We need a hollow-shaft joint actuator for the small robot arms we build, about 1,000 a year. Each joint has to carry 6 kg at half a metre: 30 N m rated, 66 N m peak, up to 246 degrees a second. It runs off our 48 V bus, with 300 W continuous budgeted per joint. The customers' air hose and wiring run through the middle, a bundle up to 16 mm thick. Backlash should stay under 30 arcseconds, and the joint must know its output angle at switch-on without homing.

The arm's covers leave 90 mm across and 80 mm of length, not counting plugs, and I want it under 1.2 kg. The links are already drawn. The moving one has a 60 mm register and sixteen M3 bolts on a 54 mm circle, at 18 degree steps with every fifth place empty. The fixed one has an 80 mm register and twelve M3 places on a 74 mm circle; you can have three of those for your own use. Power and CAN chain from joint to joint. It's dry indoor work, up to 40 °C, and gear grease must not reach the cables. The arm parks on a rest, so it needn't hold with the power off. The bus has its own fuse and a 54 V regulator that stays connected in an emergency stop.

It's a middle-priced product: pay for accuracy, not for show. We have the usual precision shop with CNC lathes and mills, grinding, sheet metal, printing and welding, plus suppliers for castings, mouldings, gears, bearings, motors, plating and electronics.

## Design

**What 66 N m asks of a 90 mm space**

The rated load is 6 × 9.81 × 0.5 = 29.4 N m, and the peak is 66 N m. A direct-drive motor filling the space might have an air gap 70 mm across and 50 mm long. At the rated 30 N m its shear would be 30 / (2π × 0.035² × 0.05) = 78 kPa all the time, well above what an air-cooled motor holds. So the joint needs a reducer.

A two-stage planetary set would give the ratio, but its usual backlash is minutes of arc against a limit of 30 seconds. A strain wave gear keeps many teeth in mesh. I take the hat type, whose brim turns outward and leaves the middle open. With 200 teeth on the fixed flexspline and 202 on the circular spline as output, the ratio is 202 / 2 = 101.

**Everything round one tube**

A 60 mm motor beside a 20 mm cable tube would reach 70 mm from the axis, where the covers allow 45. Everything is therefore concentric: gear in front, motor behind it, then encoders and boards. The output flange carries an 18 mm bore tube right through to the back, so the customer's bundle touches only a slow part. The fast camshaft has a 21 mm bore and turns round the tube with 0.5 mm of radial gap, 0.2 where the tube carries a wear sleeve for its seal.

To save length, the housing's hub rises 14.1 mm from the clamped face into the hollow of the flexspline, with 0.8 mm round it before the cam flexes the sleeve. The front shaft bearing and its grease seal sit in there.

**Carrying the link**

Two 60 mm bore ball bearings would be 78 mm outside and cover the 74 mm bolt circle. One crossed roller bearing does the work in a 15 mm ring, with those bolts outside its rollers. When the axis stands upright the payload tilts it with 29.4 N m, which puts about 4 × 29.4 / (0.061 × 20 × sin 45°) = 136 N on the worst roller; the bought bearing's moment rating has still to be checked against the tilting moment. The outer ring is the joint's own outside and the fixed link's register.

Sixteen bolts pass through flange and spline into the inner ring. At peak each has 66 / (0.027 × 16) = 153 N to hold by friction. Four M2.5 screws in the empty places keep the output together until the link is on.

On the fixed side, three M3 × 25 screws clamp ring, brim and housing. At 3.55 kN each and a friction of 0.15 they hold 3 × 3550 × 0.15 × 0.037 = 59 N m, and twelve hold 236. A 3 mm dowel takes the missing 7 N m where the housing alone is held. Its slot in the brim is radial, so only the round pilot centres the gear; the reducer is ordered with that slot.

**Motor torque and speed**

At an assumed gear efficiency of 0.7, the motor must give 30 / (101 × 0.7) = 0.42 N m rated and 0.93 N m peak. A bought frameless motor, 60 × 10 mm with 0.096 N m/A, needs 4.4 A and 9.7 A. Top speed is 41 × 101 = 4,140 rpm, or 434 rad/s, which at 0.096 V s/rad generates about 42 V of the 48.

The stator is shrunk 0.06 mm into aluminium. That grip is gone after 0.06 / (60 × 11e-6) = 91 K of warming, so retaining compound holds it when hot. A tighter fit would dish the face that the gear is clamped to.

**A cam without a coupling**

An Oldham coupling would let the cam find its own centre. But between the tube and the cam's short axis there are only 5 mm of radius, which already hold a seal and the cam's wall. The cam is therefore part of the camshaft, and accuracy has to come from the pilots. Those from housing to spline have a nominal 0.005 mm of play each, and the housing's brim pilot and front bearing seat are turned in one chucking.

The camshaft is 42CrMo4. A 6805 bearing takes the gear's thrust both ways; a 6705 at the rear floats on a wave washer. One nut clamps both inner rings, two stainless spacers and the keyed rotor against a shoulder. A 6704 in the cover steadies the tube's far end.

**Two angles, one sensor board**

A motor encoder alone cannot tell which of 101 turns it is in. So there are two magnet rings in one plane: the large one on the camshaft's nut, the small one on a hub on the tube. One board reads both across 0.4 mm. A 0.5 mm steel shield stands between them and the motor.

**Making a thousand a year**

At this volume casting dies do not pay for bodies that need turned seats anyway. Housing, plate, cover and flange are turned and milled from 6061 and anodised, with seats and threads masked. Camshaft journal and seal land are ground; the cam is milled last, held on the ground journal. Spacers, nut and hub are turned as well, the shield is laser-cut, the thermal pad is die-cut, and both boards are etched and reflowed. Gear set, bearings, motor, seals and fasteners are bought.

**Supply, leads and heat**

Two paralleled XT30 sockets and two CAN sockets chain the joints. Six phase leads and two thermistor leads pass a slot in the bearing plate and make a loop to one plug, which comes out sideways once the cover is off. None of these leads moves.

Six MOSFETs shed an estimated 3.6 W through a soft pad into the cover. Across 1.5 mm of pad at 3 W/m K and 65 mm² of transistor, that is 3.6 × 0.0015 / (3 × 65e-6) = 28 K. They are rated for 100 V and the bulk capacitor for 63 V, above the regulator's 54.

**Closing it up, and getting back in**

Stator, front bearing and seal go into the housing, then flexspline, output bearing and spline. The camshaft goes in from the front and the flange shuts it in. The joint is turned over for spacers, rotor, plate, nut, hub, boards and cover. Four screws open the electronics; replacing the gear set means undoing nearly everything, because tube and camshaft pass through it all.

**Check against the brief**

- Torque: 0.096 × 101 × 0.7 gives 34 N m at 5 A and 68 N m at 10 A. Rated torque is met by calculation for the motor. The peak isn't shown, with 3% in hand on an assumed 0.7: below 0.68 it needs a stronger motor or more current. The 0.7, and the bought gear set at 66 N m, are to be tested; the set must be ordered with a rating for 30 and 66 N m, which standard size 17 sets don't reach but high-torque ones can.
- Speed: 246 degrees a second leaves about 6 V for the winding. To be tested under load.
- Power: rated torque at full speed is 129 W out and 184 W at the rotor, under 300 W before motor losses. To be tested. Peak torque at full speed would need 405 W at the rotor, so it is only for short bursts, if the voltage allows it.
- Size: 80.1 mm of 90 over the side label and 72.5 mm of 80 over the sockets. Met.
- Bundle: 18 mm bore for 16 mm. Met.
- Mass: specified at 1.03 kg; an estimate from the pieces gives 1.10, against a limit of 1.2. With so little in hand, a prototype has to be weighed before this counts as met.
- Links: registers and bolt circles met. The fixed link needs relief for three screw heads, up to 3.1 mm high with a label, and its register may reach at most 11.5 mm down the ring, where the side label begins. The links are already drawn, so a question to the buyer: does the fixed one leave this room, or may it still be changed?
- Backlash: rests on the bought gear set. To be tested.
- Angle at switch-on: met within one turn. The turn count needs an outside 3 V cell, and is lost if the output moves half a turn or more while off.
- Chaining: met for two joints at their continuous 6.7 A each, which puts 13.4 A through sockets rated for 15 A. If both peak at 10 A together, the first socket sees 20 A for a moment, 5 A over its rating: the controllers must limit the joint peaks, or the second joint needs its own feed; to be tested. A longer chain must keep its total under 15 A or be fed at a second point.
- Emergency stop: the joint has no brake chopper and relies on the bus's regulator to take what it returns. To be tested.
- Power off: parked on its rest, the arm needs no holding. Missed for a raised arm: an emergency stop or a power cut can catch it there, and its 6 kg would then fall on whoever is below. Before release the camshaft needs a spring-applied brake that holds more than 30 / 101 = 0.30 N m and has stopped a loaded arm coming down at full speed; the model has no such brake yet, and whether one fits into the 7.5 mm and 0.1 kg still free has to be worked out.
- Grease and 40 °C: lip seals and O-rings close the gear; both to be tested. At rated torque and full speed the gear alone sheds 184 − 129 = 55 W, and the motor adds its own; how much the links carry off, and what duty that allows, has to be worked out before release. The socket windows are open, so the back is for dry rooms only.
- Cost: not costed.

Weak spots I accept: a milled cam where a ground one would be truer, a front bearing whose aluminium seat needs compound to hold it when hot, and its life, estimated at 18,000 h at full speed and 125 N of thrust, a force still to be measured on the bought gear set.

design.py (build123d, millimetres) builds the pieces and their assembly, and ends with product, the parts list, where each made piece names the folder of its shop programs. Its other words: bodies: what moves as one, the first standing still; joins: how the copies of a body hold; joints: a tree, each at 0 in the pose drawn; couples: gears, screws, belts and cables; cables: drawn only; order: each copy with the way it comes from, and how far; show: about six seconds of the product at work; stands: false if it is held, hung or bolted down; mounted: what a wall, door or bench holds; part_of: the larger machine; yearly: how many are made in a year; spec: the ratings, loads, sizes and flows of such a product; drives: what moves each axis; tools: tool points with their payload; unit: two parts of one bought reducer or screw; tolerances: datums, sizes and fits that matter, by piece. Part 1 of 2:

FILE: design.py
"""Hollow-shaft robot joint actuator, 80 mm, ratio 101, without brake."""

import math

from build123d import *


# ---------------------------------------------------------------- the whole
BODY_D = 80
BORE_D = 18
LENGTH = 72.5
EDGE = 0.5  # chamfer on outer rims
LEAD = 0.3  # lead-in on seats, pilots and holes
SLIP = 0.03  # play of a sliding fit, taken off the shaft or added to the bore
SNUG = 0.005  # play of the pilots that centre gear and camshaft (transition fits, drawn home by their screws): the three from housing to circular spline allow 0.015 of run-out
COAXIAL, RECHUCKED = 0.015, 0.025  # zone for the axis of a seat that is turned in one chucking with its datum, and in another
SHRINK = 0.06  # interference of the stator, put in at 130 C with retaining compound: light enough to leave the brim's face flat within 0.01
SWELL, PILOT_SWELL = 0.03, 0.01  # what that adds to the housing's waist and rim, and to the brim's pilot
TIGHT = 0.03  # interference of the wear sleeve and of the motor's plug
CAM_GRIP = 0.015  # interference of the cam in its flexible bearing, m5 on the girth: a tighter fit would load the balls all round
SEAT_GRIP = 0.03  # interference of the front bearing in the housing, put in with retaining compound, which keeps it on its shoulder when hot; seats at the nominal size are H6 or h6, and the ring slides
SEAL_GRIP = 0.2  # a lip seal's oversize
PITCH = {2: 0.4, 2.5: 0.45, 3: 0.5}
CLEAR = {2: 2.4, 2.5: 2.9, 3: 3.4}
CAP_HEAD = {2: (3.8, 1.5), 3: (5.5, 2.5)}  # ISO 4762: head diameter, key
M2_HEAD_BORE = 4.4
DRILL_POINT = 140
DOWEL_D, DOWEL_L, DOWEL_IN, DOWEL_SEAT_D, DOWEL_SLIP_D = 2, 6, 3.5, 2.03, 2.1  # ISO 2338, bonded at one end
DOWEL_ANGLE = 180

# ---------------------------------------------------------------- output face: size 17 hat reducer pattern, 16 x M3 on 54
FLANGE_D, FLANGE_T = 60, 3
RECESS_D, RECESS_DEPTH = 44, 0.3
OUT_PCD, OUT_PLACES, OUT_HOLE_D, OUT_HOLE_SINK = 54, 20, 3.2, 3.7
OUT_ANGLE = -43
POCKETS, POCKET_W, POCKET_DEPTH, POCKET_CORNER, POCKET_BLEND = 4, 6, 1.5, 1, 0.5
FLANGE_SCREW_D, FLANGE_SCREW_L, FLANGE_SCREW_HEAD = 2.5, 12, 4.4
FLANGE_PILOT_D, FLANGE_PILOT_H = 45, 2  # 1.4 of it bears between the lead-ins
TUBE_D, SLEEVE_D, SLEEVE_L = 20, 20.56, 8  # the tube's seal runs on a standard wear sleeve
POCKET_ANGLES = [360 / POCKETS * k for k in range(POCKETS)]
OUT_HOLE_ANGLES = [360 / OUT_PLACES * k for k in range(OUT_PLACES) if k % (OUT_PLACES // POCKETS)]

# ---------------------------------------------------------------- fixed face: 12 x M3 on 74
RING_T, RING_PCD, RING_HOLES, RING_SCREWS, RING_SCREW_L = 15, 74, 12, 3, 25
RING_ANGLE = -9
RING_HOLE_ANGLES = [RING_ANGLE + 360 / RING_HOLES * k for k in range(RING_HOLES)]
# The three ring screws hold 59 N m by friction, and 236 with the link's nine bolts. A dowel clocks the brim and bears the rest of the peak where the housing alone is held.
BRIM_DOWEL_D, BRIM_DOWEL_SEAT_D = 3, 2.98  # ISO 2338, pressed into the housing
BRIM_SLOT_W, BRIM_SLOT_L = 3.03, 3.6  # its slot in the brim is radial, so that the pilot alone centres the gear
BRIM_DOWEL_ANGLE = RING_ANGLE + 180 / RING_HOLES  # midway between two holes
LABEL_D, LABEL_T = 4.4, 0.1
SIDE_LABEL_W, SIDE_LABEL_H, SIDE_LABEL_ANGLE = 20, 10, -166

# ---------------------------------------------------------------- strain wave gear and crossed roller bearing
FLEX_TEETH, SPLINE_TEETH = 200, 202
RATIO = SPLINE_TEETH / (SPLINE_TEETH - FLEX_TEETH)
SPLINE_T, SPLINE_NOTCH_DEPTH, SPLINE_NOTCH_R = 6, 3, 25
SPLINE_PILOT_D, SPLINE_PILOT_H = 48, 3
SPLINE_DOWEL_ANGLE = 1.5 * 360 / OUT_PLACES  # clocks the circular spline while the cam is eased in
TOOTH_H, FLEX_BORE, FLEX_WALL, FLEX_KNEE = 0.35, 42.2, 0.35, 1.5
BRIM_T = 3
BRIM_BORE, BRIM_LIP_D, BRIM_PILOT_H, DIAPHRAGM_UP = 62, 64, 2, 2.5  # the housing enters the brim's bore, and the brim's lip the outer ring: 1.4 of each bears
LAND_H, LIP_SEAL_D, LIP_SEAL_T, LIP_SEAL_DOWN = 1.5, 68, 4, 0.3
SEAL_GROOVE, SEAL_NUBS, SEAL_NUB_W, SEAL_NUB_ANGLE = (64, 66), 8, 2, 8
RING_BORE, OUT_THREAD_DEPTH = 62, 6
ROLLERS, ROLLER_D, RACE_UP = 40, 4.4, 6.4
CAM_D, CAM_LIFT, CAM_W, CAM_DOWN = 30.3, 0.2, 6.5, 2.5  # ellipse: mean diameter, rise of each lobe
WAVE_BEARING_D, WAVE_RING_T, WAVE_BALLS, WAVE_BALL_D = 41.7, 1.2, 23, 4
CORD, GLAND_W, GLAND_DEPTH, BRIM_ORING_D = 1, 1.4, 0.75, 66  # O-rings
SPLINE_CORD, SPLINE_GLAND_W, SPLINE_GLAND_DEPTH, FLANGE_ORING_D = 0.8, 1.1, 0.6, 47  # one each side of the spline keeps grease from the output's bolt holes

# ---------------------------------------------------------------- motor, shaft and their bearings
STATOR_D, STATOR_BORE, STACK, SLOTS = 60, 38.8, 10, 18
STATOR_BACK, TOOTH_W, SHOE_T, SLOT_MOUTH, COIL_T, BUS_T = 2.5, 3.2, 0.9, 1.6, 1.9, 0.6
ROTOR_D, ROTOR_L, POLES, MAGNET_T, MAGNET_ARC = 38, 11, 20, 2, 15
SHAFT_D, SHAFT_BORE, SEAL_LAND_D, CAM_COLLAR_D, CAM_COLLAR_T = 25, 21, 28, 32.5, 1.5
NUT_THREAD, NUT_PITCH, RELIEF_D, RELIEF_W = 24, 0.5, 23.2, 1  # M24 x 0.5
NUT_PILOT_L, NUT_PLAY = 1.4, 0.02  # the end of the ground journal centres the nut and its magnet ring
STUB_D, STUB_L, STUB_NOTCH_W = 23, 1.2, 3  # a two-pronged sleeve holds the camshaft here while the nut takes 3 N m
JOURNAL_RELIEF_D, JOURNAL_RELIEF_W = 24.6, 0.8  # run-out of the grinding wheel
KEY_W, KEY_L, KEYWAY_DEPTH = 2, 8, 1.1  # DIN 6885 A
SPACER_D, FRONT_SPACER_L, REAR_SPACER_L = 27, 3, 2.5
CLIP_T, CLIP_W, CLIP_GROOVE_D, CLIP_GROOVE_W = 1.5, 2.3, 38.2, 1.6  # snap ring SB 37
# The front bearing takes the gear's thrust both ways: at 125 N, the preload and 4140 rpm its L10 is 18 000 h. The rear one floats on the wave washer.
FRONT_BEARING_D, FRONT_BEARING_W = 37, 7  # 6805
MOTOR_BEARING_D, TUBE_BEARING_D, BEARING_W = 32, 27, 4  # 6705 and 6704
SHAFT_SEAL_D, TUBE_SEAL_D, SHAFT_SEAL_T = 37, 26, 4  # outside and inside the camshaft
WASHER_GAP, WASHER_T, WASHER_FREE, WASHER_BORE, WASHER_WAVES = 0.7, 0.3, 1.1, 29.6, 5  # 13 N of preload once the bearings' play is taken up

# ---------------------------------------------------------------- housing, plate and cover
HOUSING_FLANGE_T, WAIST_H, PLATE_T, COVER_H = 7.5, 6.5, 7, 12.5
WAIST_D = 70
HUB_D, WEB_BORE, WEB_T, STATOR_DOWN, STATOR_LEDGE, STATOR_LEAD = 40.6, 34.6, 1, 2.5, 1, 0.8
PLATE_RECESS, PLATE_WEB_T, PLATE_BORE, PLATE_WALL_BORE, SHIELD_T, SHIELD_BORE = 2, 6, 30, 55, 0.5, 33
PLATE_PCD, PLATE_SCREW_L, PLATE_GRIP, PLATE_THREAD = 65, 6, 1.8, 4.5
PLATE_SCREW_ANGLES = [30 + 60 * k for k in range(6)]
WIRE_X, WIRE_SLOT_W, WIRE_SLOT_L, LEADS_R = 30, 3.5, 21, 29.3  # the motor's plug passes this slot; the wall inside it keeps the leads off the magnet ring
LOOP_R, LOOP_ANGLE = 4, 70  # the leads' service loop lets the plug come 6 out of its socket
BAY_X, BAY_L, BAY_W, BAY_DEPTH, BAY_CORNER = 31.5, 17, 8, 11.3, 3  # room for the loop in the cover's wall
COVER_BORE, COVER_BACK_D, COVER_BACK_H, COVER_FLOOR = 66, 73, 6, 3
COVER_PCD, COVER_SCREW_L, SHORT_THREAD, COVER_THREAD = 73, 12, 3, 3.6
COVER_PLAY = 0.1  # lets the cover centre itself on the tube's bearing
CORNER_ANGLES = [45 + 90 * k for k in range(4)]  # cover screws and the boss's holes
BOSS_D, BOSS_H, BOSS_BORE, BOSS_PCD, BOSS_THREAD = 36, 2, 20.8, 31.5, 2.5
BOSS_RELIEF_D, BOSS_RELIEF = 25, 0.2  # clears the bearing's inner ring
SOCKET_R, WINDOW_CORNER = 25, 2
POWER_ANGLE, CAN_ANGLE, PROGRAM_ANGLE = 90, 180, 270
WINDOWS = [(POWER_ANGLE, 12, 14), (CAN_ANGLE, 9, 20), (PROGRAM_ANGLE, 8, 7)]  # angle, radial size, size across

# ---------------------------------------------------------------- encoders and boards
BOARD_D, DRIVER_T, DRIVER_BORE, SENSOR_T, SENSOR_BORE = 65, 1.6, 22, 1, 27
BOARD_PCD, BOARD_HOLE_D, STANDOFF_H, STANDOFF_AF, PAN_SCREW_L = 59.5, 2.2, 4, 3.5, 4
BOARD_ANGLES = CORNER_ANGLES + [POWER_ANGLE - 20, POWER_ANGLE + 20]  # two standoffs flank the power sockets
SENSOR_NOTCH_X = 25.5  # flat that the motor leads pass
CHIP_H, SENSE_GAP, TRACK_T = 0.9, 0.4, 1
MOTOR_TRACK, OUTPUT_TRACK = (42.5, 54), (26, 40)  # magnet rings: bore, outside
MOTOR_MASTER, OUTPUT_MASTER = (64, 1.28), (32, 1.5)  # master tracks: pole pairs, pole width; the motor's is its ring's outer track, the output's the inner one
HALL_ROWS = 3.6  # from a sensor's master row to its nonius row
NUT_NOSE_D, NUT_NOSE_H, NUT_RIM_BORE, NUT_LIP_H, SPANNER_PCD, SPANNER_HOLE_D = 28, 3, 41, 0.6, 34, 2.5
HUB_FLANGE_T, HUB_SLEEVE_L, HUB_GAP = 1, 5.8, 0.4
STOP_T, STOP_W, STOP_GROOVE_D, STOP_GROOVE_W = 0.5, 1.4, 19.4, 0.6  # the hub stops on this light retaining ring, which sets both its gaps
SET_SCREW_DOWN, SET_SCREW_L, SET_SCREW_TIP, KEY_HOLE_D = 3.6, 3, 0.5, 1.2  # its cone keys the hub to a hole in the tube, at 0.04 N m
BOND = 0.05  # play of a glued ring
XT30_L, XT30_W, XT30_H, XT30_PITCH, XT30_PIN_D = 10.2, 5.2, 9.5, 5, 1.8  # AMASS XT30UPB-F
POWER_ACROSS, CAN_ACROSS, BATTERY_ACROSS = [-3.3, 3.3], [-6.4, 0.5], 6.7  # sockets in their windows
FET_SIZE, FET_H, FET_X, FET_LANE, PHASES = 3.3, 1, 21.5, 4.2, 3
FET_Y = [FET_LANE * (k + 0.5 - PHASES) for k in range(2 * PHASES)]
PAD_W, PAD_L, PAD_T, PAD_CORNER, PAD_SUNK, PAD_PLAY = 5.5, 27, 2, 2, 0.5, 0.2  # the transistors press it by a quarter
MOTOR_SOCKET_X, MOTOR_PINS, MOTOR_PIN_PITCH, MOTOR_SOCKET_DEPTH, MOTOR_SOCKET_H = 23, 8, 2, 7, 2  # Molex Pico-Lock
BULK_D, BULK_L, BULK_PITCH, BULK_LEAD_D, BULK_LEAD_L = 8, 20, 3.5, 0.6, 5  # radial electrolytic capacitor
BULK_R, BULK_ANGLE, BULK_UP = 19.5, 233, 0.8  # it lies in a window of each board, its axis just above the driver
DRIVER_WINDOW, SENSOR_WINDOW, BOARD_CORNER = (9, BULK_L + 2), (6, BULK_L + 2), 1
LINK_X, LINK_Y, LINK_ROWS, LINK_PITCH, LINK_W, LINK_PIN = 2, -25.5, 4, 1.27, 3.4, 0.4  # two-row header: it mates as the driver goes onto its standoffs
LINK_PLUG_H, LINK_PIN_L, LINK_SOCKET_H = 1.5, 2, 2.3
LINK_SIGNALS = ["+5V", "GND", "SCK", "MOSI", "MISO", "CS_MOTOR", "CS_OUTPUT", "GND"]
PLUG_OUT = 1.5

# ---------------------------------------------------------------- heights above the mouths of the power sockets
Z_FLANGE = LENGTH - FLANGE_T
Z_SPLINE = Z_FLANGE - SPLINE_T
Z_RING_TOP = Z_SPLINE - LAND_H
Z_RING = Z_RING_TOP - RING_T
Z_HOUSING = Z_RING - BRIM_T
Z_SHELF = Z_HOUSING - HOUSING_FLANGE_T - WAIST_H
Z_PLATE = Z_SHELF - PLATE_RECESS
Z_COVER = Z_SHELF - PLATE_T
Z_BACK = Z_COVER - COVER_H - COVER_BACK_H
Z_FLOOR = Z_BACK + COVER_FLOOR
Z_CAM = Z_FLANGE - CAM_DOWN - CAM_W
Z_STATOR = Z_HOUSING - STATOR_DOWN - STACK
Z_ROTOR = Z_STATOR + (STACK - ROTOR_L) / 2
Z_FRONT_BEARING = Z_ROTOR + ROTOR_L + FRONT_SPACER_L
Z_SHOULDER = Z_FRONT_BEARING + FRONT_BEARING_W
Z_SHAFT_SEAL = Z_SHOULDER + CLIP_GROOVE_W
Z_NUT = Z_ROTOR - REAR_SPACER_L - BEARING_W
Z_DRIVER = XT30_H
Z_SENSOR = Z_DRIVER + DRIVER_T + STANDOFF_H
Z_TRACK = Z_SENSOR + SENSOR_T + CHIP_H + SENSE_GAP
Z_HUB = Z_TRACK + TRACK_T
Z_NUT_BACK = Z_HUB + HUB_FLANGE_T + HUB_GAP
Z_SHAFT_END = Z_NUT_BACK - STUB_L
Z_STOP = Z_SHAFT_END - HUB_GAP - STOP_T
Z_SET_SCREW = Z_HUB - SET_SCREW_DOWN
TUBE_L = Z_FLANGE - Z_BACK + BOSS_H
HOUSING_L = Z_HOUSING - Z_PLATE - SHIELD_T
HUB_H = Z_SHAFT_SEAL + SHAFT_SEAL_T + EDGE - Z_HOUSING
PLATE_L = Z_PLATE - Z_SENSOR - SENSOR_T
COVER_GRIP = COVER_SCREW_L - SHORT_THREAD


def polar(r, angle, z=0.0):
    return (r * math.cos(math.radians(angle)), r * math.sin(math.radians(angle)), z)


def circle_of(pcd, angles, z=0.0):
    return [polar(pcd / 2, a, z) for a in angles]


def broken(corners):
    """Corners (diameter, z) or (diameter, z, chamfer) of a closed half section, as points (radius, z)."""
    points = []
    for before, (d, z, *size), after in zip(corners[-1:] + corners[:-1], corners, corners[1:] + corners[:1]):
        here = Vector(d / 2, z)
        for other in (before, after) if size else (None,):
            p = here + (Vector(other[0] / 2, other[1]) - here).normalized() * size[0] if other else here
            points.append((p.X, p.Y))
    return points


def half_section(corners):
    with BuildSketch(Plane.XZ) as sketch:
        Polygon(*broken(corners), align=None)
    return sketch.sketch


def ring_section(bore, outside, z0, z1, edge=0):
    return [(d, z, edge) if edge else (d, z) for d, z in ((bore, z0), (outside, z0), (outside, z1), (bore, z1))]


def drill_depth(thread_depth, d):
    """Full-diameter depth of the core hole under a blind thread."""
    return thread_depth + 2.5 * PITCH[d]


def point_h(d):
    return d / 2 / math.tan(math.radians(DRILL_POINT / 2))


def tapped_section(d, depth):
    """A blind thread with its mouth at z = 0, running to -z."""
    core, deep = d - PITCH[d], drill_depth(depth, d)
    return [(0, 0), (d + 0.2, 0), (d, -0.1), (d, -depth), (core, -depth), (core, -deep), (0, -deep - point_h(core))]


def blind_section(d, depth):
    return [(0, 0), (d + 2 * LEAD, 0), (d, -LEAD), (d, -depth), (0, -depth - point_h(d))]


def cutter(corners):
    with BuildPart(mode=Mode.PRIVATE) as tool:
        revolve(half_section(corners), Axis.Z)
    return tool.part


def oval(mean_d):
    with BuildSketch() as sketch:
        Ellipse(mean_d / 2 + CAM_LIFT, mean_d / 2 - CAM_LIFT)
    return sketch.sketch


def teeth(count, root_d, tip_d, z):
    """The outline through all teeth of a spline."""
    step = 360 / count
    with BuildSketch(Plane.XY.offset(z)) as sketch:
        Polygon(*[polar(d / 2, step * (k + f))[:2] for k in range(count) for d, f in ((root_d, -0.36), (tip_d, -0.14), (tip_d, 0.14), (root_d, 0.36))], align=None)
    return sketch.sketch


# ================================================================ turned pieces
# Output flange: z = 0 is the face that lies on the circular spline.
SLEEVE_FOOT = -FLANGE_PILOT_H - SLEEVE_L
FLANGE = [
    (BORE_D, -TUBE_L, LEAD), (TUBE_D - SLIP, -TUBE_L, LEAD), (TUBE_D - SLIP, SLEEVE_FOOT - EDGE), (TUBE_D + TIGHT, SLEEVE_FOOT),
    (TUBE_D + TIGHT, -FLANGE_PILOT_H), (FLANGE_PILOT_D - SNUG, -FLANGE_PILOT_H, LEAD), (FLANGE_PILOT_D - SNUG, 0), (FLANGE_D, 0, LEAD),
    (FLANGE_D, FLANGE_T, EDGE), (RECESS_D, FLANGE_T), (RECESS_D, FLANGE_T - RECESS_DEPTH), (BORE_D, FLANGE_T - RECESS_DEPTH, EDGE)]
STOP_TOP = Z_STOP + STOP_T - Z_FLANGE
STOP_GROOVE = ring_section(STOP_GROOVE_D, TUBE_D, STOP_TOP - STOP_GROOVE_W, STOP_TOP)


def pocket_outline(grow=0.0):
    """Half of a screw pocket on +x: radius of its round end, centre of the corner at the rim, radius there."""
    y = POCKET_W / 2 + POCKET_CORNER
    return POCKET_W / 2 + grow, (math.sqrt((FLANGE_D / 2 - POCKET_CORNER) ** 2 - y ** 2), y), POCKET_CORNER - grow


def pocket_sketch(z, grow=0.0):
    r, (cx, cy), corner = pocket_outline(grow)
    with BuildSketch(Plane.XY.offset(z)) as sketch:
        with BuildLine():
            CenterArc((OUT_PCD / 2, 0), r, 90, 180)
            for s in (1, -1):
                Line((OUT_PCD / 2, s * r), (cx, s * r))
                RadiusArc((cx, s * r), (cx + corner, s * cy), -s * corner)
                Line((cx + corner, s * cy), (cx + corner, s * (cy + 2)))
            Polyline((cx + corner, cy + 2), (FLANGE_D / 2 + 2, cy + 2), (FLANGE_D / 2 + 2, -cy - 2), (cx + corner, -cy - 2))
        make_face()
    return sketch.sketch


def make_output_flange():
    with BuildPart(mode=Mode.PRIVATE) as pocket:
        extrude(pocket_sketch(FLANGE_T), -POCKET_DEPTH, dir=(0, 0, 1))
        fillet(pocket.edges().group_by(Axis.Z)[0], POCKET_BLEND)
        loft([pocket_sketch(FLANGE_T - LEAD), pocket_sketch(FLANGE_T, LEAD)], ruled=True)
    with BuildPart() as flange:
        revolve(half_section(FLANGE), Axis.Z)
        revolve(half_section(STOP_GROOVE), Axis.Z, mode=Mode.SUBTRACT)
        with BuildSketch(Plane.YZ):
            with Locations((0, Z_SET_SCREW - Z_FLANGE)):
                Circle(KEY_HOLE_D / 2)
        extrude(amount=TUBE_D, mode=Mode.SUBTRACT)
        with PolarLocations(0, POCKETS):
            add(pocket.part, mode=Mode.SUBTRACT)
        with Locations(*circle_of(OUT_PCD, OUT_HOLE_ANGLES, FLANGE_T)):
            CounterSinkHole(OUT_HOLE_D / 2, OUT_HOLE_SINK / 2, FLANGE_T, 90)
        with Locations(*circle_of(OUT_PCD, POCKET_ANGLES, FLANGE_T - POCKET_DEPTH)):
            CounterSinkHole(CLEAR[FLANGE_SCREW_D] / 2, FLANGE_SCREW_HEAD / 2, FLANGE_T, 90)
    return flange.part


# Motor housing: z = 0 is the face that clamps the flexspline's brim. The front bearing's seat opens toward the gear, on one axis with the brim's pilot.
BEARING_FOOT, CLIP_FOOT = Z_FRONT_BEARING - Z_HOUSING, Z_SHOULDER - Z_HOUSING
HOUSING_RIM_D, PLATE_PILOT_D, BRIM_PILOT_D = BODY_D - SWELL, WAIST_D - SNUG - SWELL, BRIM_BORE - SNUG - PILOT_SWELL  # as turned, before the stator is in
HOUSING = [
    (STATOR_D - SHRINK, -HOUSING_L, STATOR_LEAD), (PLATE_PILOT_D, -HOUSING_L, LEAD), (PLATE_PILOT_D, -HOUSING_FLANGE_T),
    (HOUSING_RIM_D, -HOUSING_FLANGE_T, EDGE), (HOUSING_RIM_D, 0, LEAD), (BRIM_PILOT_D, 0), (BRIM_PILOT_D, BRIM_PILOT_H, LEAD), (HUB_D, BRIM_PILOT_H), (HUB_D, HUB_H, LEAD),
    (SHAFT_SEAL_D, HUB_H, EDGE), (SHAFT_SEAL_D, CLIP_FOOT - EDGE), (FRONT_BEARING_D - SEAT_GRIP, CLIP_FOOT - 2 * EDGE), (FRONT_BEARING_D - SEAT_GRIP, BEARING_FOOT),
    (WEB_BORE, BEARING_FOOT), (WEB_BORE, BEARING_FOOT - WEB_T), (STATOR_D - 2 * STATOR_LEDGE, BEARING_FOOT - WEB_T),
    (STATOR_D - 2 * STATOR_LEDGE, -STATOR_DOWN), (STATOR_D - SHRINK, -STATOR_DOWN)]
CLIP_GROOVE = ring_section(FRONT_BEARING_D, CLIP_GROOVE_D, CLIP_FOOT, CLIP_FOOT + CLIP_GROOVE_W)
GLAND = ring_section(BRIM_ORING_D + CORD - GLAND_W, BRIM_ORING_D + CORD + GLAND_W, -GLAND_DEPTH, 0)
BRIM_DOWEL_PLACE = polar(RING_PCD / 2, BRIM_DOWEL_ANGLE)


def make_motor_housing():
    with BuildPart() as housing:
        revolve(half_section(HOUSING), Axis.Z)
        revolve(half_section(CLIP_GROOVE), Axis.Z, mode=Mode.SUBTRACT)
        revolve(half_section(GLAND), Axis.Z, mode=Mode.SUBTRACT)
        with Locations(*circle_of(RING_PCD, RING_HOLE_ANGLES)):
            CounterSinkHole(3 / 2, 3.2 / 2, HOUSING_FLANGE_T, 90)  # M3
        with Locations(BRIM_DOWEL_PLACE):
            add(cutter(blind_section(BRIM_DOWEL_SEAT_D, DOWEL_IN + EDGE)), mode=Mode.SUBTRACT)
        with Locations(*circle_of(PLATE_PCD, PLATE_SCREW_ANGLES, -HOUSING_L)):
            add(cutter(tapped_section(2, PLATE_THREAD)), rotation=(180, 0, 0), mode=Mode.SUBTRACT)
        with Locations(polar(PLATE_PCD / 2, DOWEL_ANGLE, -HOUSING_L)):
            add(cutter(blind_section(DOWEL_SEAT_D, DOWEL_IN + EDGE)), rotation=(180, 0, 0), mode=Mode.SUBTRACT)
    return housing.part


# Bearing plate: z = 0 is the floor on which shield and housing stand.
PLATE_RIM, WASHER_SEAT = PLATE_RECESS - PLATE_T, Z_NUT - WASHER_GAP - Z_PLATE
PLATE = [
    (PLATE_WALL_BORE, -PLATE_L, LEAD), (COVER_BORE - COVER_PLAY, -PLATE_L, EDGE), (COVER_BORE - COVER_PLAY, PLATE_RIM), (BODY_D, PLATE_RIM, LEAD),
    (BODY_D, PLATE_RECESS, EDGE), (WAIST_D, PLATE_RECESS, LEAD), (WAIST_D, 0), (MOTOR_BEARING_D, 0, LEAD), (MOTOR_BEARING_D, WASHER_SEAT),
    (PLATE_BORE, WASHER_SEAT), (PLATE_BORE, -PLATE_WEB_T), (PLATE_WALL_BORE, -PLATE_WEB_T)]


def make_bearing_plate():
    with BuildPart() as plate:
        revolve(half_section(PLATE), Axis.Z)
        with BuildSketch():
            with Locations((WIRE_X, 0)):
                SlotOverall(WIRE_SLOT_L, WIRE_SLOT_W, rotation=90)
        extrude(amount=-PLATE_L, mode=Mode.SUBTRACT)
        with BuildSketch(Plane.XY.offset(PLATE_RIM)):  # below the rim the slot is open to the side, for loop and fingers
            with Locations((WIRE_X, 0)):
                Rectangle(WIRE_SLOT_W, WIRE_SLOT_L, align=(Align.MIN, Align.CENTER))
        extrude(amount=-PLATE_L, mode=Mode.SUBTRACT)
        with Locations(*circle_of(PLATE_PCD, PLATE_SCREW_ANGLES, -PLATE_L)):
            with Locations(Rot(180, 0, 0)):
                CounterBoreHole(CLEAR[2] / 2, M2_HEAD_BORE / 2, PLATE_L - PLATE_GRIP, PLATE_L)
        with Locations(*circle_of(BOARD_PCD, BOARD_ANGLES, -PLATE_L)):
            add(cutter(tapped_section(2, PLATE_THREAD)), rotation=(180, 0, 0), mode=Mode.SUBTRACT)
        with Locations(*circle_of(COVER_PCD, CORNER_ANGLES, PLATE_RIM)):
            add(cutter(tapped_section(2, COVER_THREAD)), rotation=(180, 0, 0), mode=Mode.SUBTRACT)
        with Locations(polar(COVER_PCD / 2, DOWEL_ANGLE, PLATE_RIM)):
            add(cutter(blind_section(DOWEL_SEAT_D, DOWEL_IN + EDGE)), rotation=(180, 0, 0), mode=Mode.SUBTRACT)
        with Locations(polar(PLATE_PCD / 2, DOWEL_ANGLE)):
            add(cutter(blind_section(DOWEL_SLIP_D, DOWEL_L - DOWEL_IN)), mode=Mode.SUBTRACT)
    return plate.part


# Rear cover: z = 0 is the rim that meets the plate.
COVER_SEAT = Z_FLOOR - BEARING_W - Z_COVER
COVER = [
    (BOSS_BORE, Z_BACK - BOSS_H - Z_COVER, LEAD), (BOSS_D, Z_BACK - BOSS_H - Z_COVER, LEAD), (BOSS_D, Z_BACK - Z_COVER), (COVER_BACK_D, Z_BACK - Z_COVER, EDGE),
    (COVER_BACK_D, -COVER_H), (BODY_D, -COVER_H, EDGE), (BODY_D, 0, LEAD), (COVER_BORE, 0, EDGE), (COVER_BORE, Z_FLOOR - Z_COVER),
    (TUBE_BEARING_D + SLIP, Z_FLOOR - Z_COVER, LEAD), (TUBE_BEARING_D + SLIP, COVER_SEAT), (BOSS_RELIEF_D, COVER_SEAT),
    (BOSS_RELIEF_D, COVER_SEAT - BOSS_RELIEF), (BOSS_BORE, COVER_SEAT - BOSS_RELIEF)]


def make_rear_cover():
    with BuildPart() as cover:
        revolve(half_section(COVER), Axis.Z)
        with BuildSketch(Plane.XY.offset(Z_BACK - Z_COVER)):
            for angle, radial, across in WINDOWS:
                with PolarLocations(SOCKET_R, 1, angle):
                    RectangleRounded(radial, across, WINDOW_CORNER)
        extrude(amount=COVER_FLOOR, mode=Mode.SUBTRACT)
        with BuildSketch(Plane.XY.offset(Z_FLOOR - Z_COVER)):
            with Locations((FET_X, 0)):
                RectangleRounded(PAD_W + PAD_PLAY, PAD_L + PAD_PLAY, PAD_CORNER)
        extrude(amount=-PAD_SUNK, mode=Mode.SUBTRACT)
        with BuildSketch():
            with Locations((BAY_X, 0)):
                RectangleRounded(BAY_W, BAY_L, BAY_CORNER)
        extrude(amount=-BAY_DEPTH, mode=Mode.SUBTRACT)
        with Locations(*circle_of(COVER_PCD, CORNER_ANGLES, Z_BACK - Z_COVER)):
            with Locations(Rot(180, 0, 0)):
                CounterBoreHole(CLEAR[2] / 2, M2_HEAD_BORE / 2, Z_COVER - Z_BACK - COVER_GRIP, Z_COVER - Z_BACK)
        with Locations(*circle_of(BOSS_PCD, CORNER_ANGLES, Z_BACK - BOSS_H - Z_COVER)):
            add(cutter(tapped_section(2, BOSS_THREAD)), rotation=(180, 0, 0), mode=Mode.SUBTRACT)
        with Locations(polar(COVER_PCD / 2, DOWEL_ANGLE)):
            add(cutter(blind_section(DOWEL_SLIP_D, DOWEL_IN)), mode=Mode.SUBTRACT)
    return cover.part


# Camshaft: z = 0 is the shoulder of the front bearing. It runs in two bearings only: between it and the output tube there is just a lip seal.
CAM_FOOT, CAM_TOP, SHAFT_END = Z_CAM - Z_SHOULDER, Z_CAM + CAM_W - Z_SHOULDER, Z_SHAFT_END - Z_SHOULDER
LAND_FOOT, LAND_TOP = 1.5, CAM_FOOT - CAM_COLLAR_T
THREAD_FOOT, RELIEF_TOP = Z_NUT_BACK - Z_SHOULDER, Z_NUT - NUT_PILOT_L - Z_SHOULDER
KEY_Z = Z_ROTOR + ROTOR_L / 2 - Z_SHOULDER
CAMSHAFT = [
    (SHAFT_BORE, SHAFT_END, 0.15), (STUB_D, SHAFT_END, 0.15), (STUB_D, THREAD_FOOT - (NUT_THREAD - STUB_D) / 2), (NUT_THREAD, THREAD_FOOT),
    (NUT_THREAD, RELIEF_TOP - RELIEF_W), (RELIEF_D, RELIEF_TOP - RELIEF_W), (RELIEF_D, RELIEF_TOP),
    (SHAFT_D, RELIEF_TOP, LEAD), (SHAFT_D, -JOURNAL_RELIEF_W), (JOURNAL_RELIEF_D, -JOURNAL_RELIEF_W), (JOURNAL_RELIEF_D, 0),
    (SPACER_D, 0), (SEAL_LAND_D, LAND_FOOT), (SEAL_LAND_D, LAND_TOP),
    (CAM_COLLAR_D, LAND_TOP, LEAD), (CAM_COLLAR_D, CAM_FOOT), (CAM_D + 1, CAM_FOOT), (CAM_D + 1, CAM_TOP),
    (TUBE_SEAL_D, CAM_TOP, LEAD), (TUBE_SEAL_D, CAM_TOP - SHAFT_SEAL_T), (SHAFT_BORE, CAM_TOP - SHAFT_SEAL_T, LEAD)]


def make_camshaft():
    with BuildPart() as shaft:
        revolve(half_section(CAMSHAFT), Axis.Z)
        with BuildSketch(Plane.XY.offset(CAM_FOOT)):
            Circle(CAM_COLLAR_D / 2)
            add(oval(CAM_D + CAM_GRIP), mode=Mode.SUBTRACT)
        extrude(amount=CAM_W, mode=Mode.SUBTRACT)
        chamfer(shaft.faces().sort_by(Axis.Z)[-1].outer_wire().edges(), LEAD)
        with BuildSketch(Plane.YZ.offset(SHAFT_D / 2 - KEYWAY_DEPTH)):
            with Locations((0, KEY_Z)):
                SlotOverall(KEY_L, KEY_W, rotation=90)
        extrude(amount=KEY_W, mode=Mode.SUBTRACT)
        with BuildSketch(Plane.XY.offset(SHAFT_END)):
            Rectangle(SHAFT_D, STUB_NOTCH_W)
        extrude(amount=STUB_L, mode=Mode.SUBTRACT)
    return shaft.part


FRONT_SPACER, REAR_SPACER = (ring_section(SHAFT_D + 2 * SLIP, SPACER_D, 0, length, 0.15) for length in (FRONT_SPACER_L, REAR_SPACER_L))


def make_front_spacer():
    with BuildPart() as spacer:
        revolve(half_section(FRONT_SPACER), Axis.Z)
    return spacer.part


def make_rear_spacer():
    with BuildPart() as spacer:
        revolve(half_section(REAR_SPACER), Axis.Z)
    return spacer.part


# Encoder nut: z = 0 is the nose that clamps the rear bearing's inner ring.
NUT_BACK, NUT_SEAT, NUT_PILOT_FOOT = Z_NUT_BACK - Z_NUT, Z_HUB - Z_NUT, -NUT_PILOT_L - LEAD
NUT = [
    (NUT_THREAD, NUT_BACK, 0.1), (NUT_RIM_BORE, NUT_BACK), (NUT_RIM_BORE, NUT_SEAT - NUT_LIP_H), (MOTOR_TRACK[0] - BOND, NUT_SEAT - NUT_LIP_H, 0.2),
    (MOTOR_TRACK[0] - BOND, NUT_SEAT), (MOTOR_TRACK[1], NUT_SEAT), (MOTOR_TRACK[1], -NUT_NOSE_H, LEAD), (NUT_NOSE_D, -NUT_NOSE_H), (NUT_NOSE_D, 0, 0.4),
    (SHAFT_D + NUT_PLAY, 0, 0.15), (SHAFT_D + NUT_PLAY, NUT_PILOT_FOOT), (NUT_THREAD, NUT_PILOT_FOOT, 0.1)]


def make_encoder_nut():
    with BuildPart() as nut:
        revolve(half_section(NUT), Axis.Z)
        with PolarLocations(SPANNER_PCD / 2, 2):
            Hole(SPANNER_HOLE_D / 2)
    return nut.part


# Encoder hub: z = 0 is the face that carries the small magnet ring. The floor of its recess lands on the tube's retaining ring.
HUB_RECESS_D, HUB_FLOOR = STUB_D + 2 * HUB_GAP, Z_STOP - Z_HUB
HUB = [
    (TUBE_D, -HUB_SLEEVE_L, LEAD), (OUTPUT_TRACK[0] - BOND, -HUB_SLEEVE_L, LEAD), (OUTPUT_TRACK[0] - BOND, 0), (OUTPUT_TRACK[1], 0),
    (OUTPUT_TRACK[1], HUB_FLANGE_T, 0.2), (HUB_RECESS_D, HUB_FLANGE_T, LEAD), (HUB_RECESS_D, HUB_FLOOR), (TUBE_D, HUB_FLOOR, LEAD)]


def make_encoder_hub():
    with BuildPart() as hub:
        revolve(half_section(HUB), Axis.Z)
        with Locations(Pos(0, 0, -SET_SCREW_DOWN) * Rot(0, 90, 0)):
            Cylinder(2 / 2, OUTPUT_TRACK[0], align=(Align.CENTER, Align.CENTER, Align.MIN), mode=Mode.SUBTRACT)  # M2
    return hub.part


# ================================================================ flat pieces
SHIELD_D = WAIST_D - 0.6
SHIELD_HOLES = circle_of(PLATE_PCD, PLATE_SCREW_ANGLES + [DOWEL_ANGLE])
SHIELD_NOTCH_X, SHIELD_NOTCH_W, SHIELD_CORNER = WIRE_X - WIRE_SLOT_W / 2 - 1.5, WIRE_SLOT_L + 2, 2  # its cut edge stays back from the leads


def make_magnetic_shield():
    with BuildPart() as shield:
        with BuildSketch():
            Circle(SHIELD_D / 2)
            Circle(SHIELD_BORE / 2, mode=Mode.SUBTRACT)
            with Locations((SHIELD_NOTCH_X, 0)):
                RectangleRounded(SHIELD_D, SHIELD_NOTCH_W, SHIELD_CORNER, align=(Align.MIN, Align.CENTER), mode=Mode.SUBTRACT)
            with Locations(*SHIELD_HOLES):
                Circle(CLEAR[2] / 2, mode=Mode.SUBTRACT)
        extrude(amount=SHIELD_T)
    return shield.part


def make_thermal_pad():
    with BuildPart() as pad:
        with BuildSketch():
            RectangleRounded(PAD_W, PAD_L, PAD_CORNER)
        extrude(amount=PAD_T)
    return pad.part


def window_place(angle, across=0.0):
    """Where a socket stands behind its window; its x points outward."""
    return Rot(0, 0, angle) * Pos(SOCKET_R, across)


POWER_PINS = [(window_place(POWER_ANGLE, y) * Pos(s * XT30_PITCH / 2, 0)).position for y in POWER_ACROSS for s in (-1, 1)]
BULK_PLACE = Rot(0, 0, BULK_ANGLE) * Pos(BULK_R, 0)


def make_driver_board():
    with BuildPart() as board:
        with BuildSketch():
            Circle(BOARD_D / 2)
            Circle(DRIVER_BORE / 2, mode=Mode.SUBTRACT)
            with Locations(BULK_PLACE):
                RectangleRounded(*DRIVER_WINDOW, BOARD_CORNER, mode=Mode.SUBTRACT)
            with Locations(*circle_of(BOARD_PCD, BOARD_ANGLES)):
                Circle(BOARD_HOLE_D / 2, mode=Mode.SUBTRACT)
            with Locations(*POWER_PINS):
                Circle(XT30_PIN_D / 2, mode=Mode.SUBTRACT)
        extrude(amount=DRIVER_T)
    return board.part


def make_sensor_board():
    with BuildPart() as board:
        with BuildSketch():
            Circle(BOARD_D / 2)
            Circle(SENSOR_BORE / 2, mode=Mode.SUBTRACT)
            with Locations((SENSOR_NOTCH_X, 0)):
                Rectangle(BOARD_D, BOARD_D, align=(Align.MIN, Align.CENTER), mode=Mode.SUBTRACT)
            with Locations(BULK_PLACE):
                RectangleRounded(*SENSOR_WINDOW, BOARD_CORNER, mode=Mode.SUBTRACT)
            with Locations(*circle_of(BOARD_PCD, BOARD_ANGLES)):
                Circle(BOARD_HOLE_D / 2, mode=Mode.SUBTRACT)
        extrude(amount=SENSOR_T)
    return board.part


# ================================================================ bought: strain wave gear and output bearing
FLEX_ROOT = FLEX_BORE + 2 * FLEX_WALL
FLEX_TIP = FLEX_ROOT + 2 * TOOTH_H
RACE_D, RACE_HALF = (FLANGE_D + RING_BORE) / 2, ROLLER_D / math.sqrt(2) + 0.05


def brim_slot(z, grow=0.0):
    with BuildSketch(Plane.XY.offset(z)) as sketch:
        with PolarLocations(RING_PCD / 2, 1, BRIM_DOWEL_ANGLE):
            SlotOverall(BRIM_SLOT_L + 2 * grow, BRIM_SLOT_W + 2 * grow)
    return sketch.sketch


def make_flexspline():
    """The hat is drawn round, its teeth just short of the mesh into which the cam's two lobes push them"""
    top, r = Z_CAM + CAM_W - Z_HOUSING, FLEX_BORE / 2
    knee = (r + FLEX_KNEE, DIAPHRAGM_UP + FLEX_KNEE)
    with BuildPart() as hat:
        with BuildSketch(Plane.XZ):
            with BuildLine():
                CenterArc(knee, FLEX_KNEE, 180, 90)
                CenterArc(knee, FLEX_KNEE - FLEX_WALL, 180, 90)
                Polyline((r, knee[1]), (r, top), (r + FLEX_WALL, top), (r + FLEX_WALL, knee[1]))
                Polyline((knee[0], DIAPHRAGM_UP), (BRIM_BORE / 2, DIAPHRAGM_UP), (BRIM_BORE / 2, DIAPHRAGM_UP + FLEX_WALL), (knee[0], DIAPHRAGM_UP + FLEX_WALL))
            make_face()
        revolve(axis=Axis.Z)
        revolve(half_section([
            (BRIM_BORE, 0, LEAD), (BODY_D, 0, 0.2), (BODY_D, BRIM_T, 0.2), (BRIM_LIP_D - SNUG, BRIM_T),
            (BRIM_LIP_D - SNUG, BRIM_T + BRIM_PILOT_H, LEAD), (BRIM_BORE, BRIM_T + BRIM_PILOT_H)]), Axis.Z)
        with Locations(*circle_of(RING_PCD, RING_HOLE_ANGLES)):
            Hole(CLEAR[3] / 2)
        extrude(brim_slot(0), BRIM_T, mode=Mode.SUBTRACT)
        loft([brim_slot(0, LEAD), brim_slot(LEAD)], ruled=True, mode=Mode.SUBTRACT)
        with BuildSketch(Plane.XY.offset(top - CAM_W)):
            add(teeth(FLEX_TEETH, FLEX_ROOT + 0.02, FLEX_TIP, 0))
            Circle(r, mode=Mode.SUBTRACT)
        extrude(amount=CAM_W)
    return hat.part


def make_circular_spline():
    gland_d, tips = FLANGE_ORING_D + SPLINE_CORD, FLEX_TIP + 0.1
    seat = SPLINE_T - FLANGE_PILOT_H - LEAD
    with BuildPart() as spline:
        revolve(half_section([
            (FLEX_BORE, -SPLINE_PILOT_H), (SPLINE_PILOT_D - SNUG, -SPLINE_PILOT_H, LEAD), (SPLINE_PILOT_D - SNUG, 0), (FLANGE_D, 0, 0.2), (FLANGE_D, SPLINE_T, 0.2),
            (FLANGE_PILOT_D, SPLINE_T, LEAD), (FLANGE_PILOT_D, seat), (FLEX_BORE, seat)]), Axis.Z)
        revolve(half_section(ring_section(gland_d - SPLINE_GLAND_W, gland_d + SPLINE_GLAND_W, SPLINE_T - SPLINE_GLAND_DEPTH, SPLINE_T)), Axis.Z, mode=Mode.SUBTRACT)
        with Locations(polar(OUT_PCD / 2, SPLINE_DOWEL_ANGLE)):
            add(cutter(blind_section(DOWEL_SLIP_D, DOWEL_IN)), rotation=(180, 0, 0), mode=Mode.SUBTRACT)
        with Locations(*circle_of(OUT_PCD, OUT_HOLE_ANGLES, SPLINE_T)):
            CounterSinkHole(CLEAR[3] / 2, OUT_HOLE_SINK / 2, SPLINE_T, 90)
        with Locations(*circle_of(OUT_PCD, POCKET_ANGLES)):
            Hole(CLEAR[FLANGE_SCREW_D] / 2)
        with BuildSketch(Plane.XY.offset(SPLINE_T)):
            with PolarLocations(SPLINE_NOTCH_R + POCKET_W, POCKETS):
                SlotCenterToCenter(POCKET_W, POCKET_W)
        extrude(amount=-SPLINE_NOTCH_DEPTH, mode=Mode.SUBTRACT)
        extrude(teeth(SPLINE_TEETH, tips, tips + 2 * TOOTH_H, -SPLINE_PILOT_H), SPLINE_T + SPLINE_PILOT_H, dir=(0, 0, 1), mode=Mode.SUBTRACT)
    return spline.part


def make_wave_bearing():
    """The flexible bearing as it sits on the cam."""
    with BuildPart() as bearing:
        for bore, outside in ((CAM_D, CAM_D + 2 * WAVE_RING_T), (WAVE_BEARING_D - 2 * WAVE_RING_T, WAVE_BEARING_D)):
            extrude(oval(outside) - oval(bore), CAM_W, dir=(0, 0, 1))
        angles = [2 + 360 / WAVE_BALLS * k for k in range(WAVE_BALLS)]
        with Locations(*[Pos(polar((CAM_D + WAVE_BEARING_D) / 4 + CAM_LIFT * math.cos(math.radians(2 * a)), a, CAM_W / 2)) * Rot(0, 0, a + 90) for a in angles]):
            Sphere(WAVE_BALL_D / 2)
    return bearing.part


def race_section():
    return [(RACE_D - 2 * RACE_HALF, RACE_UP), (RACE_D, RACE_UP - RACE_HALF), (RACE_D + 2 * RACE_HALF, RACE_UP), (RACE_D, RACE_UP + RACE_HALF)]


def make_output_outer_ring():
    """Blackened; its rim is then ground bright as the mounting pilot."""
    seat = RING_T - LIP_SEAL_DOWN - LIP_SEAL_T
    with BuildPart() as ring:
        revolve(half_section([
            (RING_BORE, BRIM_PILOT_H + 0.2), (BRIM_LIP_D, BRIM_PILOT_H + 0.2), (BRIM_LIP_D, 0, LEAD), (BODY_D, 0, LEAD), (BODY_D, RING_T, EDGE),
            (LIP_SEAL_D, RING_T, LEAD), (LIP_SEAL_D, seat), (RING_BORE, seat)]), Axis.Z)
        revolve(half_section(race_section()), Axis.Z, mode=Mode.SUBTRACT)
        revolve(half_section([(d, -z) for d, z in GLAND]), Axis.Z, mode=Mode.SUBTRACT)
        with Locations(*circle_of(RING_PCD, RING_HOLE_ANGLES, RING_T)):
            CounterSinkHole(CLEAR[3] / 2, OUT_HOLE_SINK / 2, RING_T, 90)
    return ring.part


def make_output_inner_ring():
    top, gland_d = RING_T + LAND_H, SPLINE_PILOT_D + 2 * SPLINE_GLAND_W
    with BuildPart() as ring:
        revolve(half_section([
            (SPLINE_PILOT_D, EDGE, LEAD), (FLANGE_D, EDGE, LEAD), (FLANGE_D, top, LEAD), (gland_d, top), (gland_d, top - SPLINE_GLAND_DEPTH),
            (SPLINE_PILOT_D, top - SPLINE_GLAND_DEPTH)]), Axis.Z)
        revolve(half_section(race_section()), Axis.Z, mode=Mode.SUBTRACT)
        for d, angles in ((3, OUT_HOLE_ANGLES), (FLANGE_SCREW_D, POCKET_ANGLES)):
            with Locations(*circle_of(OUT_PCD, angles, top)):
                Hole(d / 2, OUT_THREAD_DEPTH)
        with Locations(polar(OUT_PCD / 2, SPLINE_DOWEL_ANGLE, top)):
            add(cutter(blind_section(DOWEL_SEAT_D, DOWEL_IN + EDGE)), mode=Mode.SUBTRACT)
    return ring.part


def make_output_rollers():
    """Rollers tilted in and out by turns, with their separators."""
    with BuildPart() as rollers:
        with Locations((0, 0, RACE_UP)):
            Torus(RACE_D / 2, ROLLER_D / 4)
        with Locations(*[Rot(0, 0, 360 / ROLLERS * (k + 0.5)) * Pos(RACE_D / 2, 0, RACE_UP) * Rot(0, 45 if k % 2 else -45, 0) for k in range(ROLLERS)]):
            Cylinder(ROLLER_D / 2, ROLLER_D - 0.2)
    return rollers.part


def make_lip_seal():
    d, big, t, (inner, outer) = FLANGE_D, LIP_SEAL_D + SEAL_GRIP, LIP_SEAL_T, SEAL_GROOVE
    with BuildPart() as seal:
        revolve(half_section([
            (big, 0, LEAD), (big, t, LEAD), (outer, t), (outer, t - 0.2), (inner, t - 0.2), (inner, t), (d + 2.4, t), (d + 1.8, t - 0.5), (d + 0.4, t), (d - 0.1, t - 0.1),
            (d + 1, t - 1.2), (d + 1, 1.8), (d - 0.2, 1), (d + 0.8, 0.4), (d + 2.4, 0.4), (d + 2.4, t - 1.3), (big - 2, t - 1.3), (big - 2, 0)]), Axis.Z)
        with BuildSketch(Plane.XY.offset(t)):
            with PolarLocations((inner + outer) / 4, SEAL_NUBS, SEAL_NUB_ANGLE):
                Rectangle((outer - inner) / 2 + 0.2, SEAL_NUB_W)
        extrude(amount=-0.2)
    return seal.part


def make_shaft_seal(d, outside):
    """Its lip faces the grease in the gear."""
    big, t = outside + SEAL_GRIP, SHAFT_SEAL_T
    with BuildPart() as seal:
        revolve(half_section([
            (big, 0, LEAD), (big, t), (big - 1.8, t), (big - 1.8, 1), (d + 2.6, 1), (d + 2, t - 0.4), (d + 0.8, t - 0.4), (d - 0.2, t - 1), (d + 1, 1.4), (d + 1, 0)]), Axis.Z)
    return seal.part


def make_wear_sleeve():
    with BuildPart() as sleeve:
        revolve(half_section([(TUBE_D, 0), (SLEEVE_D, 0, 0.2), (SLEEVE_D, SLEEVE_L), (TUBE_D, SLEEVE_L)]), Axis.Z)
    return sleeve.part


def make_o_ring(bore, cord=CORD):
    with BuildPart() as ring:
        Torus((bore + cord) / 2, cord / 2)
    return ring.part

# ================================================================ bought: motor and ball bearings
def make_stator_core():
    back, shoes = STATOR_D / 2 - STATOR_BACK, STATOR_BORE / 2 + SHOE_T
    with BuildPart() as core:
        with BuildSketch():
            Circle(shoes)
            with PolarLocations(shoes, SLOTS, 180 / SLOTS):
                Rectangle(4 * SHOE_T, SLOT_MOUTH, mode=Mode.SUBTRACT)
            with PolarLocations((back + shoes) / 2, SLOTS):
                Rectangle(back - shoes + 1, TOOTH_W)
            Circle(STATOR_BORE / 2, mode=Mode.SUBTRACT)
        extrude(amount=STACK)
        revolve(half_section(ring_section(2 * back, STATOR_D, 0, STACK)), Axis.Z)
    return core.part


def make_stator_winding():
    """A coil round each tooth, and the ring that joins them to the leads."""
    inner, outer = STATOR_BORE / 2 + SHOE_T + EDGE, STATOR_D / 2 - STATOR_BACK - EDGE
    with BuildPart(mode=Mode.PRIVATE) as coil:
        with BuildSketch(Plane.YZ.offset(inner)):
            with Locations((0, STACK / 2)):
                RectangleRounded(TOOTH_W + 2 * COIL_T, STACK + 2 * COIL_T, COIL_T)
                Rectangle(TOOTH_W, STACK, mode=Mode.SUBTRACT)
        extrude(amount=outer - inner)
    with BuildPart() as winding:
        revolve(half_section(ring_section(2 * outer - 2, STATOR_D - 1, -COIL_T - BUS_T, -COIL_T + LEAD)), Axis.Z)
        with PolarLocations(0, SLOTS):
            add(coil.part)
    return winding.part


def make_rotor_yoke():
    with BuildPart() as yoke:
        revolve(half_section(ring_section(SHAFT_D + SLIP, ROTOR_D - 2 * MAGNET_T, 0, ROTOR_L, 0.2)), Axis.Z)
        Box(SHAFT_D / 2 - KEYWAY_DEPTH + KEY_W + 0.1, KEY_W + SLIP, ROTOR_L, align=(Align.MIN, Align.CENTER, Align.MIN), mode=Mode.SUBTRACT)
    return yoke.part


def make_rotor_magnet():
    with BuildPart() as magnet:
        revolve(half_section(ring_section(ROTOR_D - 2 * MAGNET_T, ROTOR_D, 0.2, ROTOR_L - 0.2)), Axis.Z, MAGNET_ARC)
    return magnet.part


def make_inner_ring(bore, w=BEARING_W, wall=1.1):
    with BuildPart() as ring:
        revolve(half_section([(bore, 0, 0.15), (bore + 2 * wall, 0), (bore + 2 * wall, w), (bore, w, 0.15)]), Axis.Z)
    return ring.part


def make_outer_ring(bore, outside, w=BEARING_W, wall=1.1):
    """With its balls and both seals."""
    face, seals = outside - 2 * wall, bore + 2 * wall + 0.1
    with BuildPart() as ring:
        revolve(half_section([(face, 0), (outside, 0, 0.2), (outside, w, 0.2), (face, w), (face, w - LEAD), (seals, w - LEAD), (seals, LEAD), (face, LEAD)]), Axis.Z)
    return ring.part


def make_wave_washer():
    """At its free height, which the bearing's outer ring presses down."""
    rise, width, steps = (WASHER_FREE - WASHER_T) / 2, (MOTOR_BEARING_D - LEAD - WASHER_BORE) / 2, 8
    with BuildPart(mode=Mode.PRIVATE) as wave:
        for k in range(steps + 1):
            with BuildSketch(Plane.XZ.rotated((0, 0, 360 / WASHER_WAVES * k / steps))):
                with Locations((WASHER_BORE / 2, rise * math.cos(2 * math.pi * k / steps) - rise)):
                    Rectangle(width, WASHER_T, align=(Align.MIN, Align.MAX))
        loft()
    with BuildPart() as washer:
        with PolarLocations(0, WASHER_WAVES):
            add(wave.part)
    return washer.part


def make_snap_ring():
    with BuildPart() as ring:
        revolve(half_section(ring_section(CLIP_GROOVE_D - 2 * CLIP_W, CLIP_GROOVE_D, 0, CLIP_T)), Axis.Z, 340)
    return ring.part


def make_retaining_ring():
    with BuildPart() as ring:
        revolve(half_section(ring_section(STOP_GROOVE_D, STOP_GROOVE_D + 2 * STOP_W, 0, STOP_T)), Axis.Z, 340)
    return ring.part


def make_track(bore, outside):
    with BuildPart() as track:
        revolve(half_section(ring_section(bore, outside, 0, TRACK_T)), Axis.Z)
    return track.part


# ================================================================ bought: fasteners
def key_socket(across_flats, z):
    with BuildSketch(Plane.XY.offset(z)) as sketch:
        RegularPolygon(across_flats / 2, 6, major_radius=False)
    return sketch.sketch


def make_cap_screw(d, length):
    head, key = CAP_HEAD[d]
    with BuildPart() as screw:
        revolve(half_section([(0, -length), (d, -length, 0.12 * d), (d, 0), (head, 0), (head, d, 0.1 * d), (0, d)]), Axis.Z)
        extrude(key_socket(key, d), -0.55 * d, mode=Mode.SUBTRACT)
        revolve(half_section([(0, d), (1.25 * key, d), (0, 0.7 * d)]), Axis.Z, mode=Mode.SUBTRACT)
    return screw.part


def make_flange_screw():
    d, head = FLANGE_SCREW_D, FLANGE_SCREW_HEAD
    with BuildPart() as screw:
        revolve(half_section([(0, -FLANGE_SCREW_L), (d, -FLANGE_SCREW_L, LEAD), (d, (d - head) / 2), (head, 0), (head, 0.2, 0.1), (0, 0.2)]), Axis.Z)
        extrude(key_socket(2, 0.2), -1, mode=Mode.SUBTRACT)
    return screw.part


def make_pan_screw():
    with BuildPart() as screw:
        revolve(half_section([(0, -PAN_SCREW_L), (2, -PAN_SCREW_L, 0.2), (2, 0), (4, 0), (4, 1.6, 0.6), (0, 1.6)]), Axis.Z)
        with BuildSketch(Plane.XY.offset(1.6)):
            Rectangle(2, 0.5)
            Rectangle(0.5, 2)
        extrude(amount=-1, mode=Mode.SUBTRACT)
    return screw.part


def make_set_screw():
    with BuildPart() as screw:
        revolve(half_section([(0, -SET_SCREW_L), (2, -SET_SCREW_L, (2 - SET_SCREW_TIP) / 2), (2, 0), (0, 0)]), Axis.Z)
        extrude(key_socket(0.9, 0), -1.2, mode=Mode.SUBTRACT)
    return screw.part


def make_standoff():
    with BuildPart() as standoff:
        extrude(key_socket(STANDOFF_AF, 0), STANDOFF_H)
        revolve(half_section([(0, -STANDOFF_H), (2, -STANDOFF_H, 0.2), (2, 0), (0, 0)]), Axis.Z)
        with Locations((0, 0, STANDOFF_H)):
            Hole(2 / 2, SHORT_THREAD)
    return standoff.part


def make_dowel(d=DOWEL_D):
    with BuildPart() as dowel:
        revolve(half_section([(0, 0), (d, 0, 0.1 * d), (d, DOWEL_L, 0.1 * d), (0, DOWEL_L)]), Axis.Z)
    return dowel.part


def make_key():
    with BuildPart() as key:
        with BuildSketch(Plane.YZ):
            SlotOverall(KEY_L, KEY_W, rotation=90)
        extrude(amount=KEY_W)
    return key.part


def make_label():
    with BuildPart() as label:
        Cylinder(LABEL_D / 2, LABEL_T, align=(Align.CENTER, Align.CENTER, Align.MIN))
    return label.part


def make_side_label():
    """Stuck across both seams of the brim."""
    with BuildPart() as label:
        revolve(half_section(ring_section(BODY_D, BODY_D + 2 * LABEL_T, -SIDE_LABEL_H / 2, SIDE_LABEL_H / 2)), Axis.Z)
        with BuildSketch(Plane.YZ):
            RectangleRounded(SIDE_LABEL_W, SIDE_LABEL_H, 1)
        extrude(amount=BODY_D, mode=Mode.INTERSECT)
    return label.part


# ================================================================ bought: sockets, plugs, capacitor and transistors, standing on their board at z = 0
ON_BOARD = (Align.CENTER, Align.CENTER, Align.MIN)


def make_power_socket():
    with BuildPart() as socket:
        for length, width, height in ((XT30_L, XT30_W, 3.5), (XT30_L - 1.4, XT30_W - 1.4, XT30_H)):
            with BuildSketch() as outline:
                Rectangle(length, width)
                chamfer(outline.vertices().group_by(Axis.X)[0], width / 4)
            extrude(amount=height)
        with GridLocations(XT30_PITCH, 0, 2, 1):
            Cylinder(XT30_PIN_D / 2 - 0.1, 3, align=(Align.CENTER, Align.CENTER, Align.MAX))
            with Locations((0, 0, XT30_H)):
                Hole(1, 5.5)
    return socket.part


def make_signal_socket(pins, pitch, length, width, height):
    """Top entry, with a slot that keys the plug."""
    with BuildPart() as socket:
        Box(length, width, height, align=ON_BOARD)
        with BuildSketch(Plane.XY.offset(height)):
            Rectangle(length - 1.4, width - 1.2)
            with Locations((0, width / 2)):
                Rectangle(pitch, 1.4)
        extrude(amount=1 - height, mode=Mode.SUBTRACT)
        with Locations((0, 0, 1)):
            with GridLocations(pitch, 0, pins, 1):
                Box(0.3, 0.5, height - 1.8, align=ON_BOARD)
    return socket.part


def make_side_socket(width, depth, height):
    """Side entry, its mouth toward +x."""
    with BuildPart() as socket:
        Box(depth, width, height, align=ON_BOARD)
        with Locations((depth / 2, 0, height / 2)):
            Box(depth - 1, width - 2, height - 0.6, align=(Align.MAX, Align.CENTER, Align.CENTER), mode=Mode.SUBTRACT)
    return socket.part


def make_side_plug(width, depth, height):
    with BuildPart() as plug:
        with Locations((depth / 2, 0, height / 2)):
            Box(depth - 1, width - 2 + TIGHT, height - 0.6 + TIGHT, align=(Align.MAX, Align.CENTER, Align.CENTER))
            Box(PLUG_OUT, width - 1, height - 0.4, align=(Align.MIN, Align.CENTER, Align.CENTER))
    return plug.part


def make_link_plug():
    with BuildPart() as plug:
        Box(LINK_W, LINK_ROWS * LINK_PITCH, LINK_PLUG_H, align=ON_BOARD)
        with GridLocations(LINK_PITCH, LINK_PITCH, 2, LINK_ROWS):
            Box(LINK_PIN, LINK_PIN, LINK_PLUG_H + LINK_PIN_L, align=ON_BOARD)
    return plug.part


def make_link_socket():
    with BuildPart() as socket:
        Box(LINK_W, LINK_ROWS * LINK_PITCH + EDGE, LINK_SOCKET_H, align=ON_BOARD)
        with GridLocations(LINK_PITCH, LINK_PITCH, 2, LINK_ROWS):
            Box(LINK_PIN, LINK_PIN, LINK_SOCKET_H, align=ON_BOARD, mode=Mode.SUBTRACT)
    return socket.part
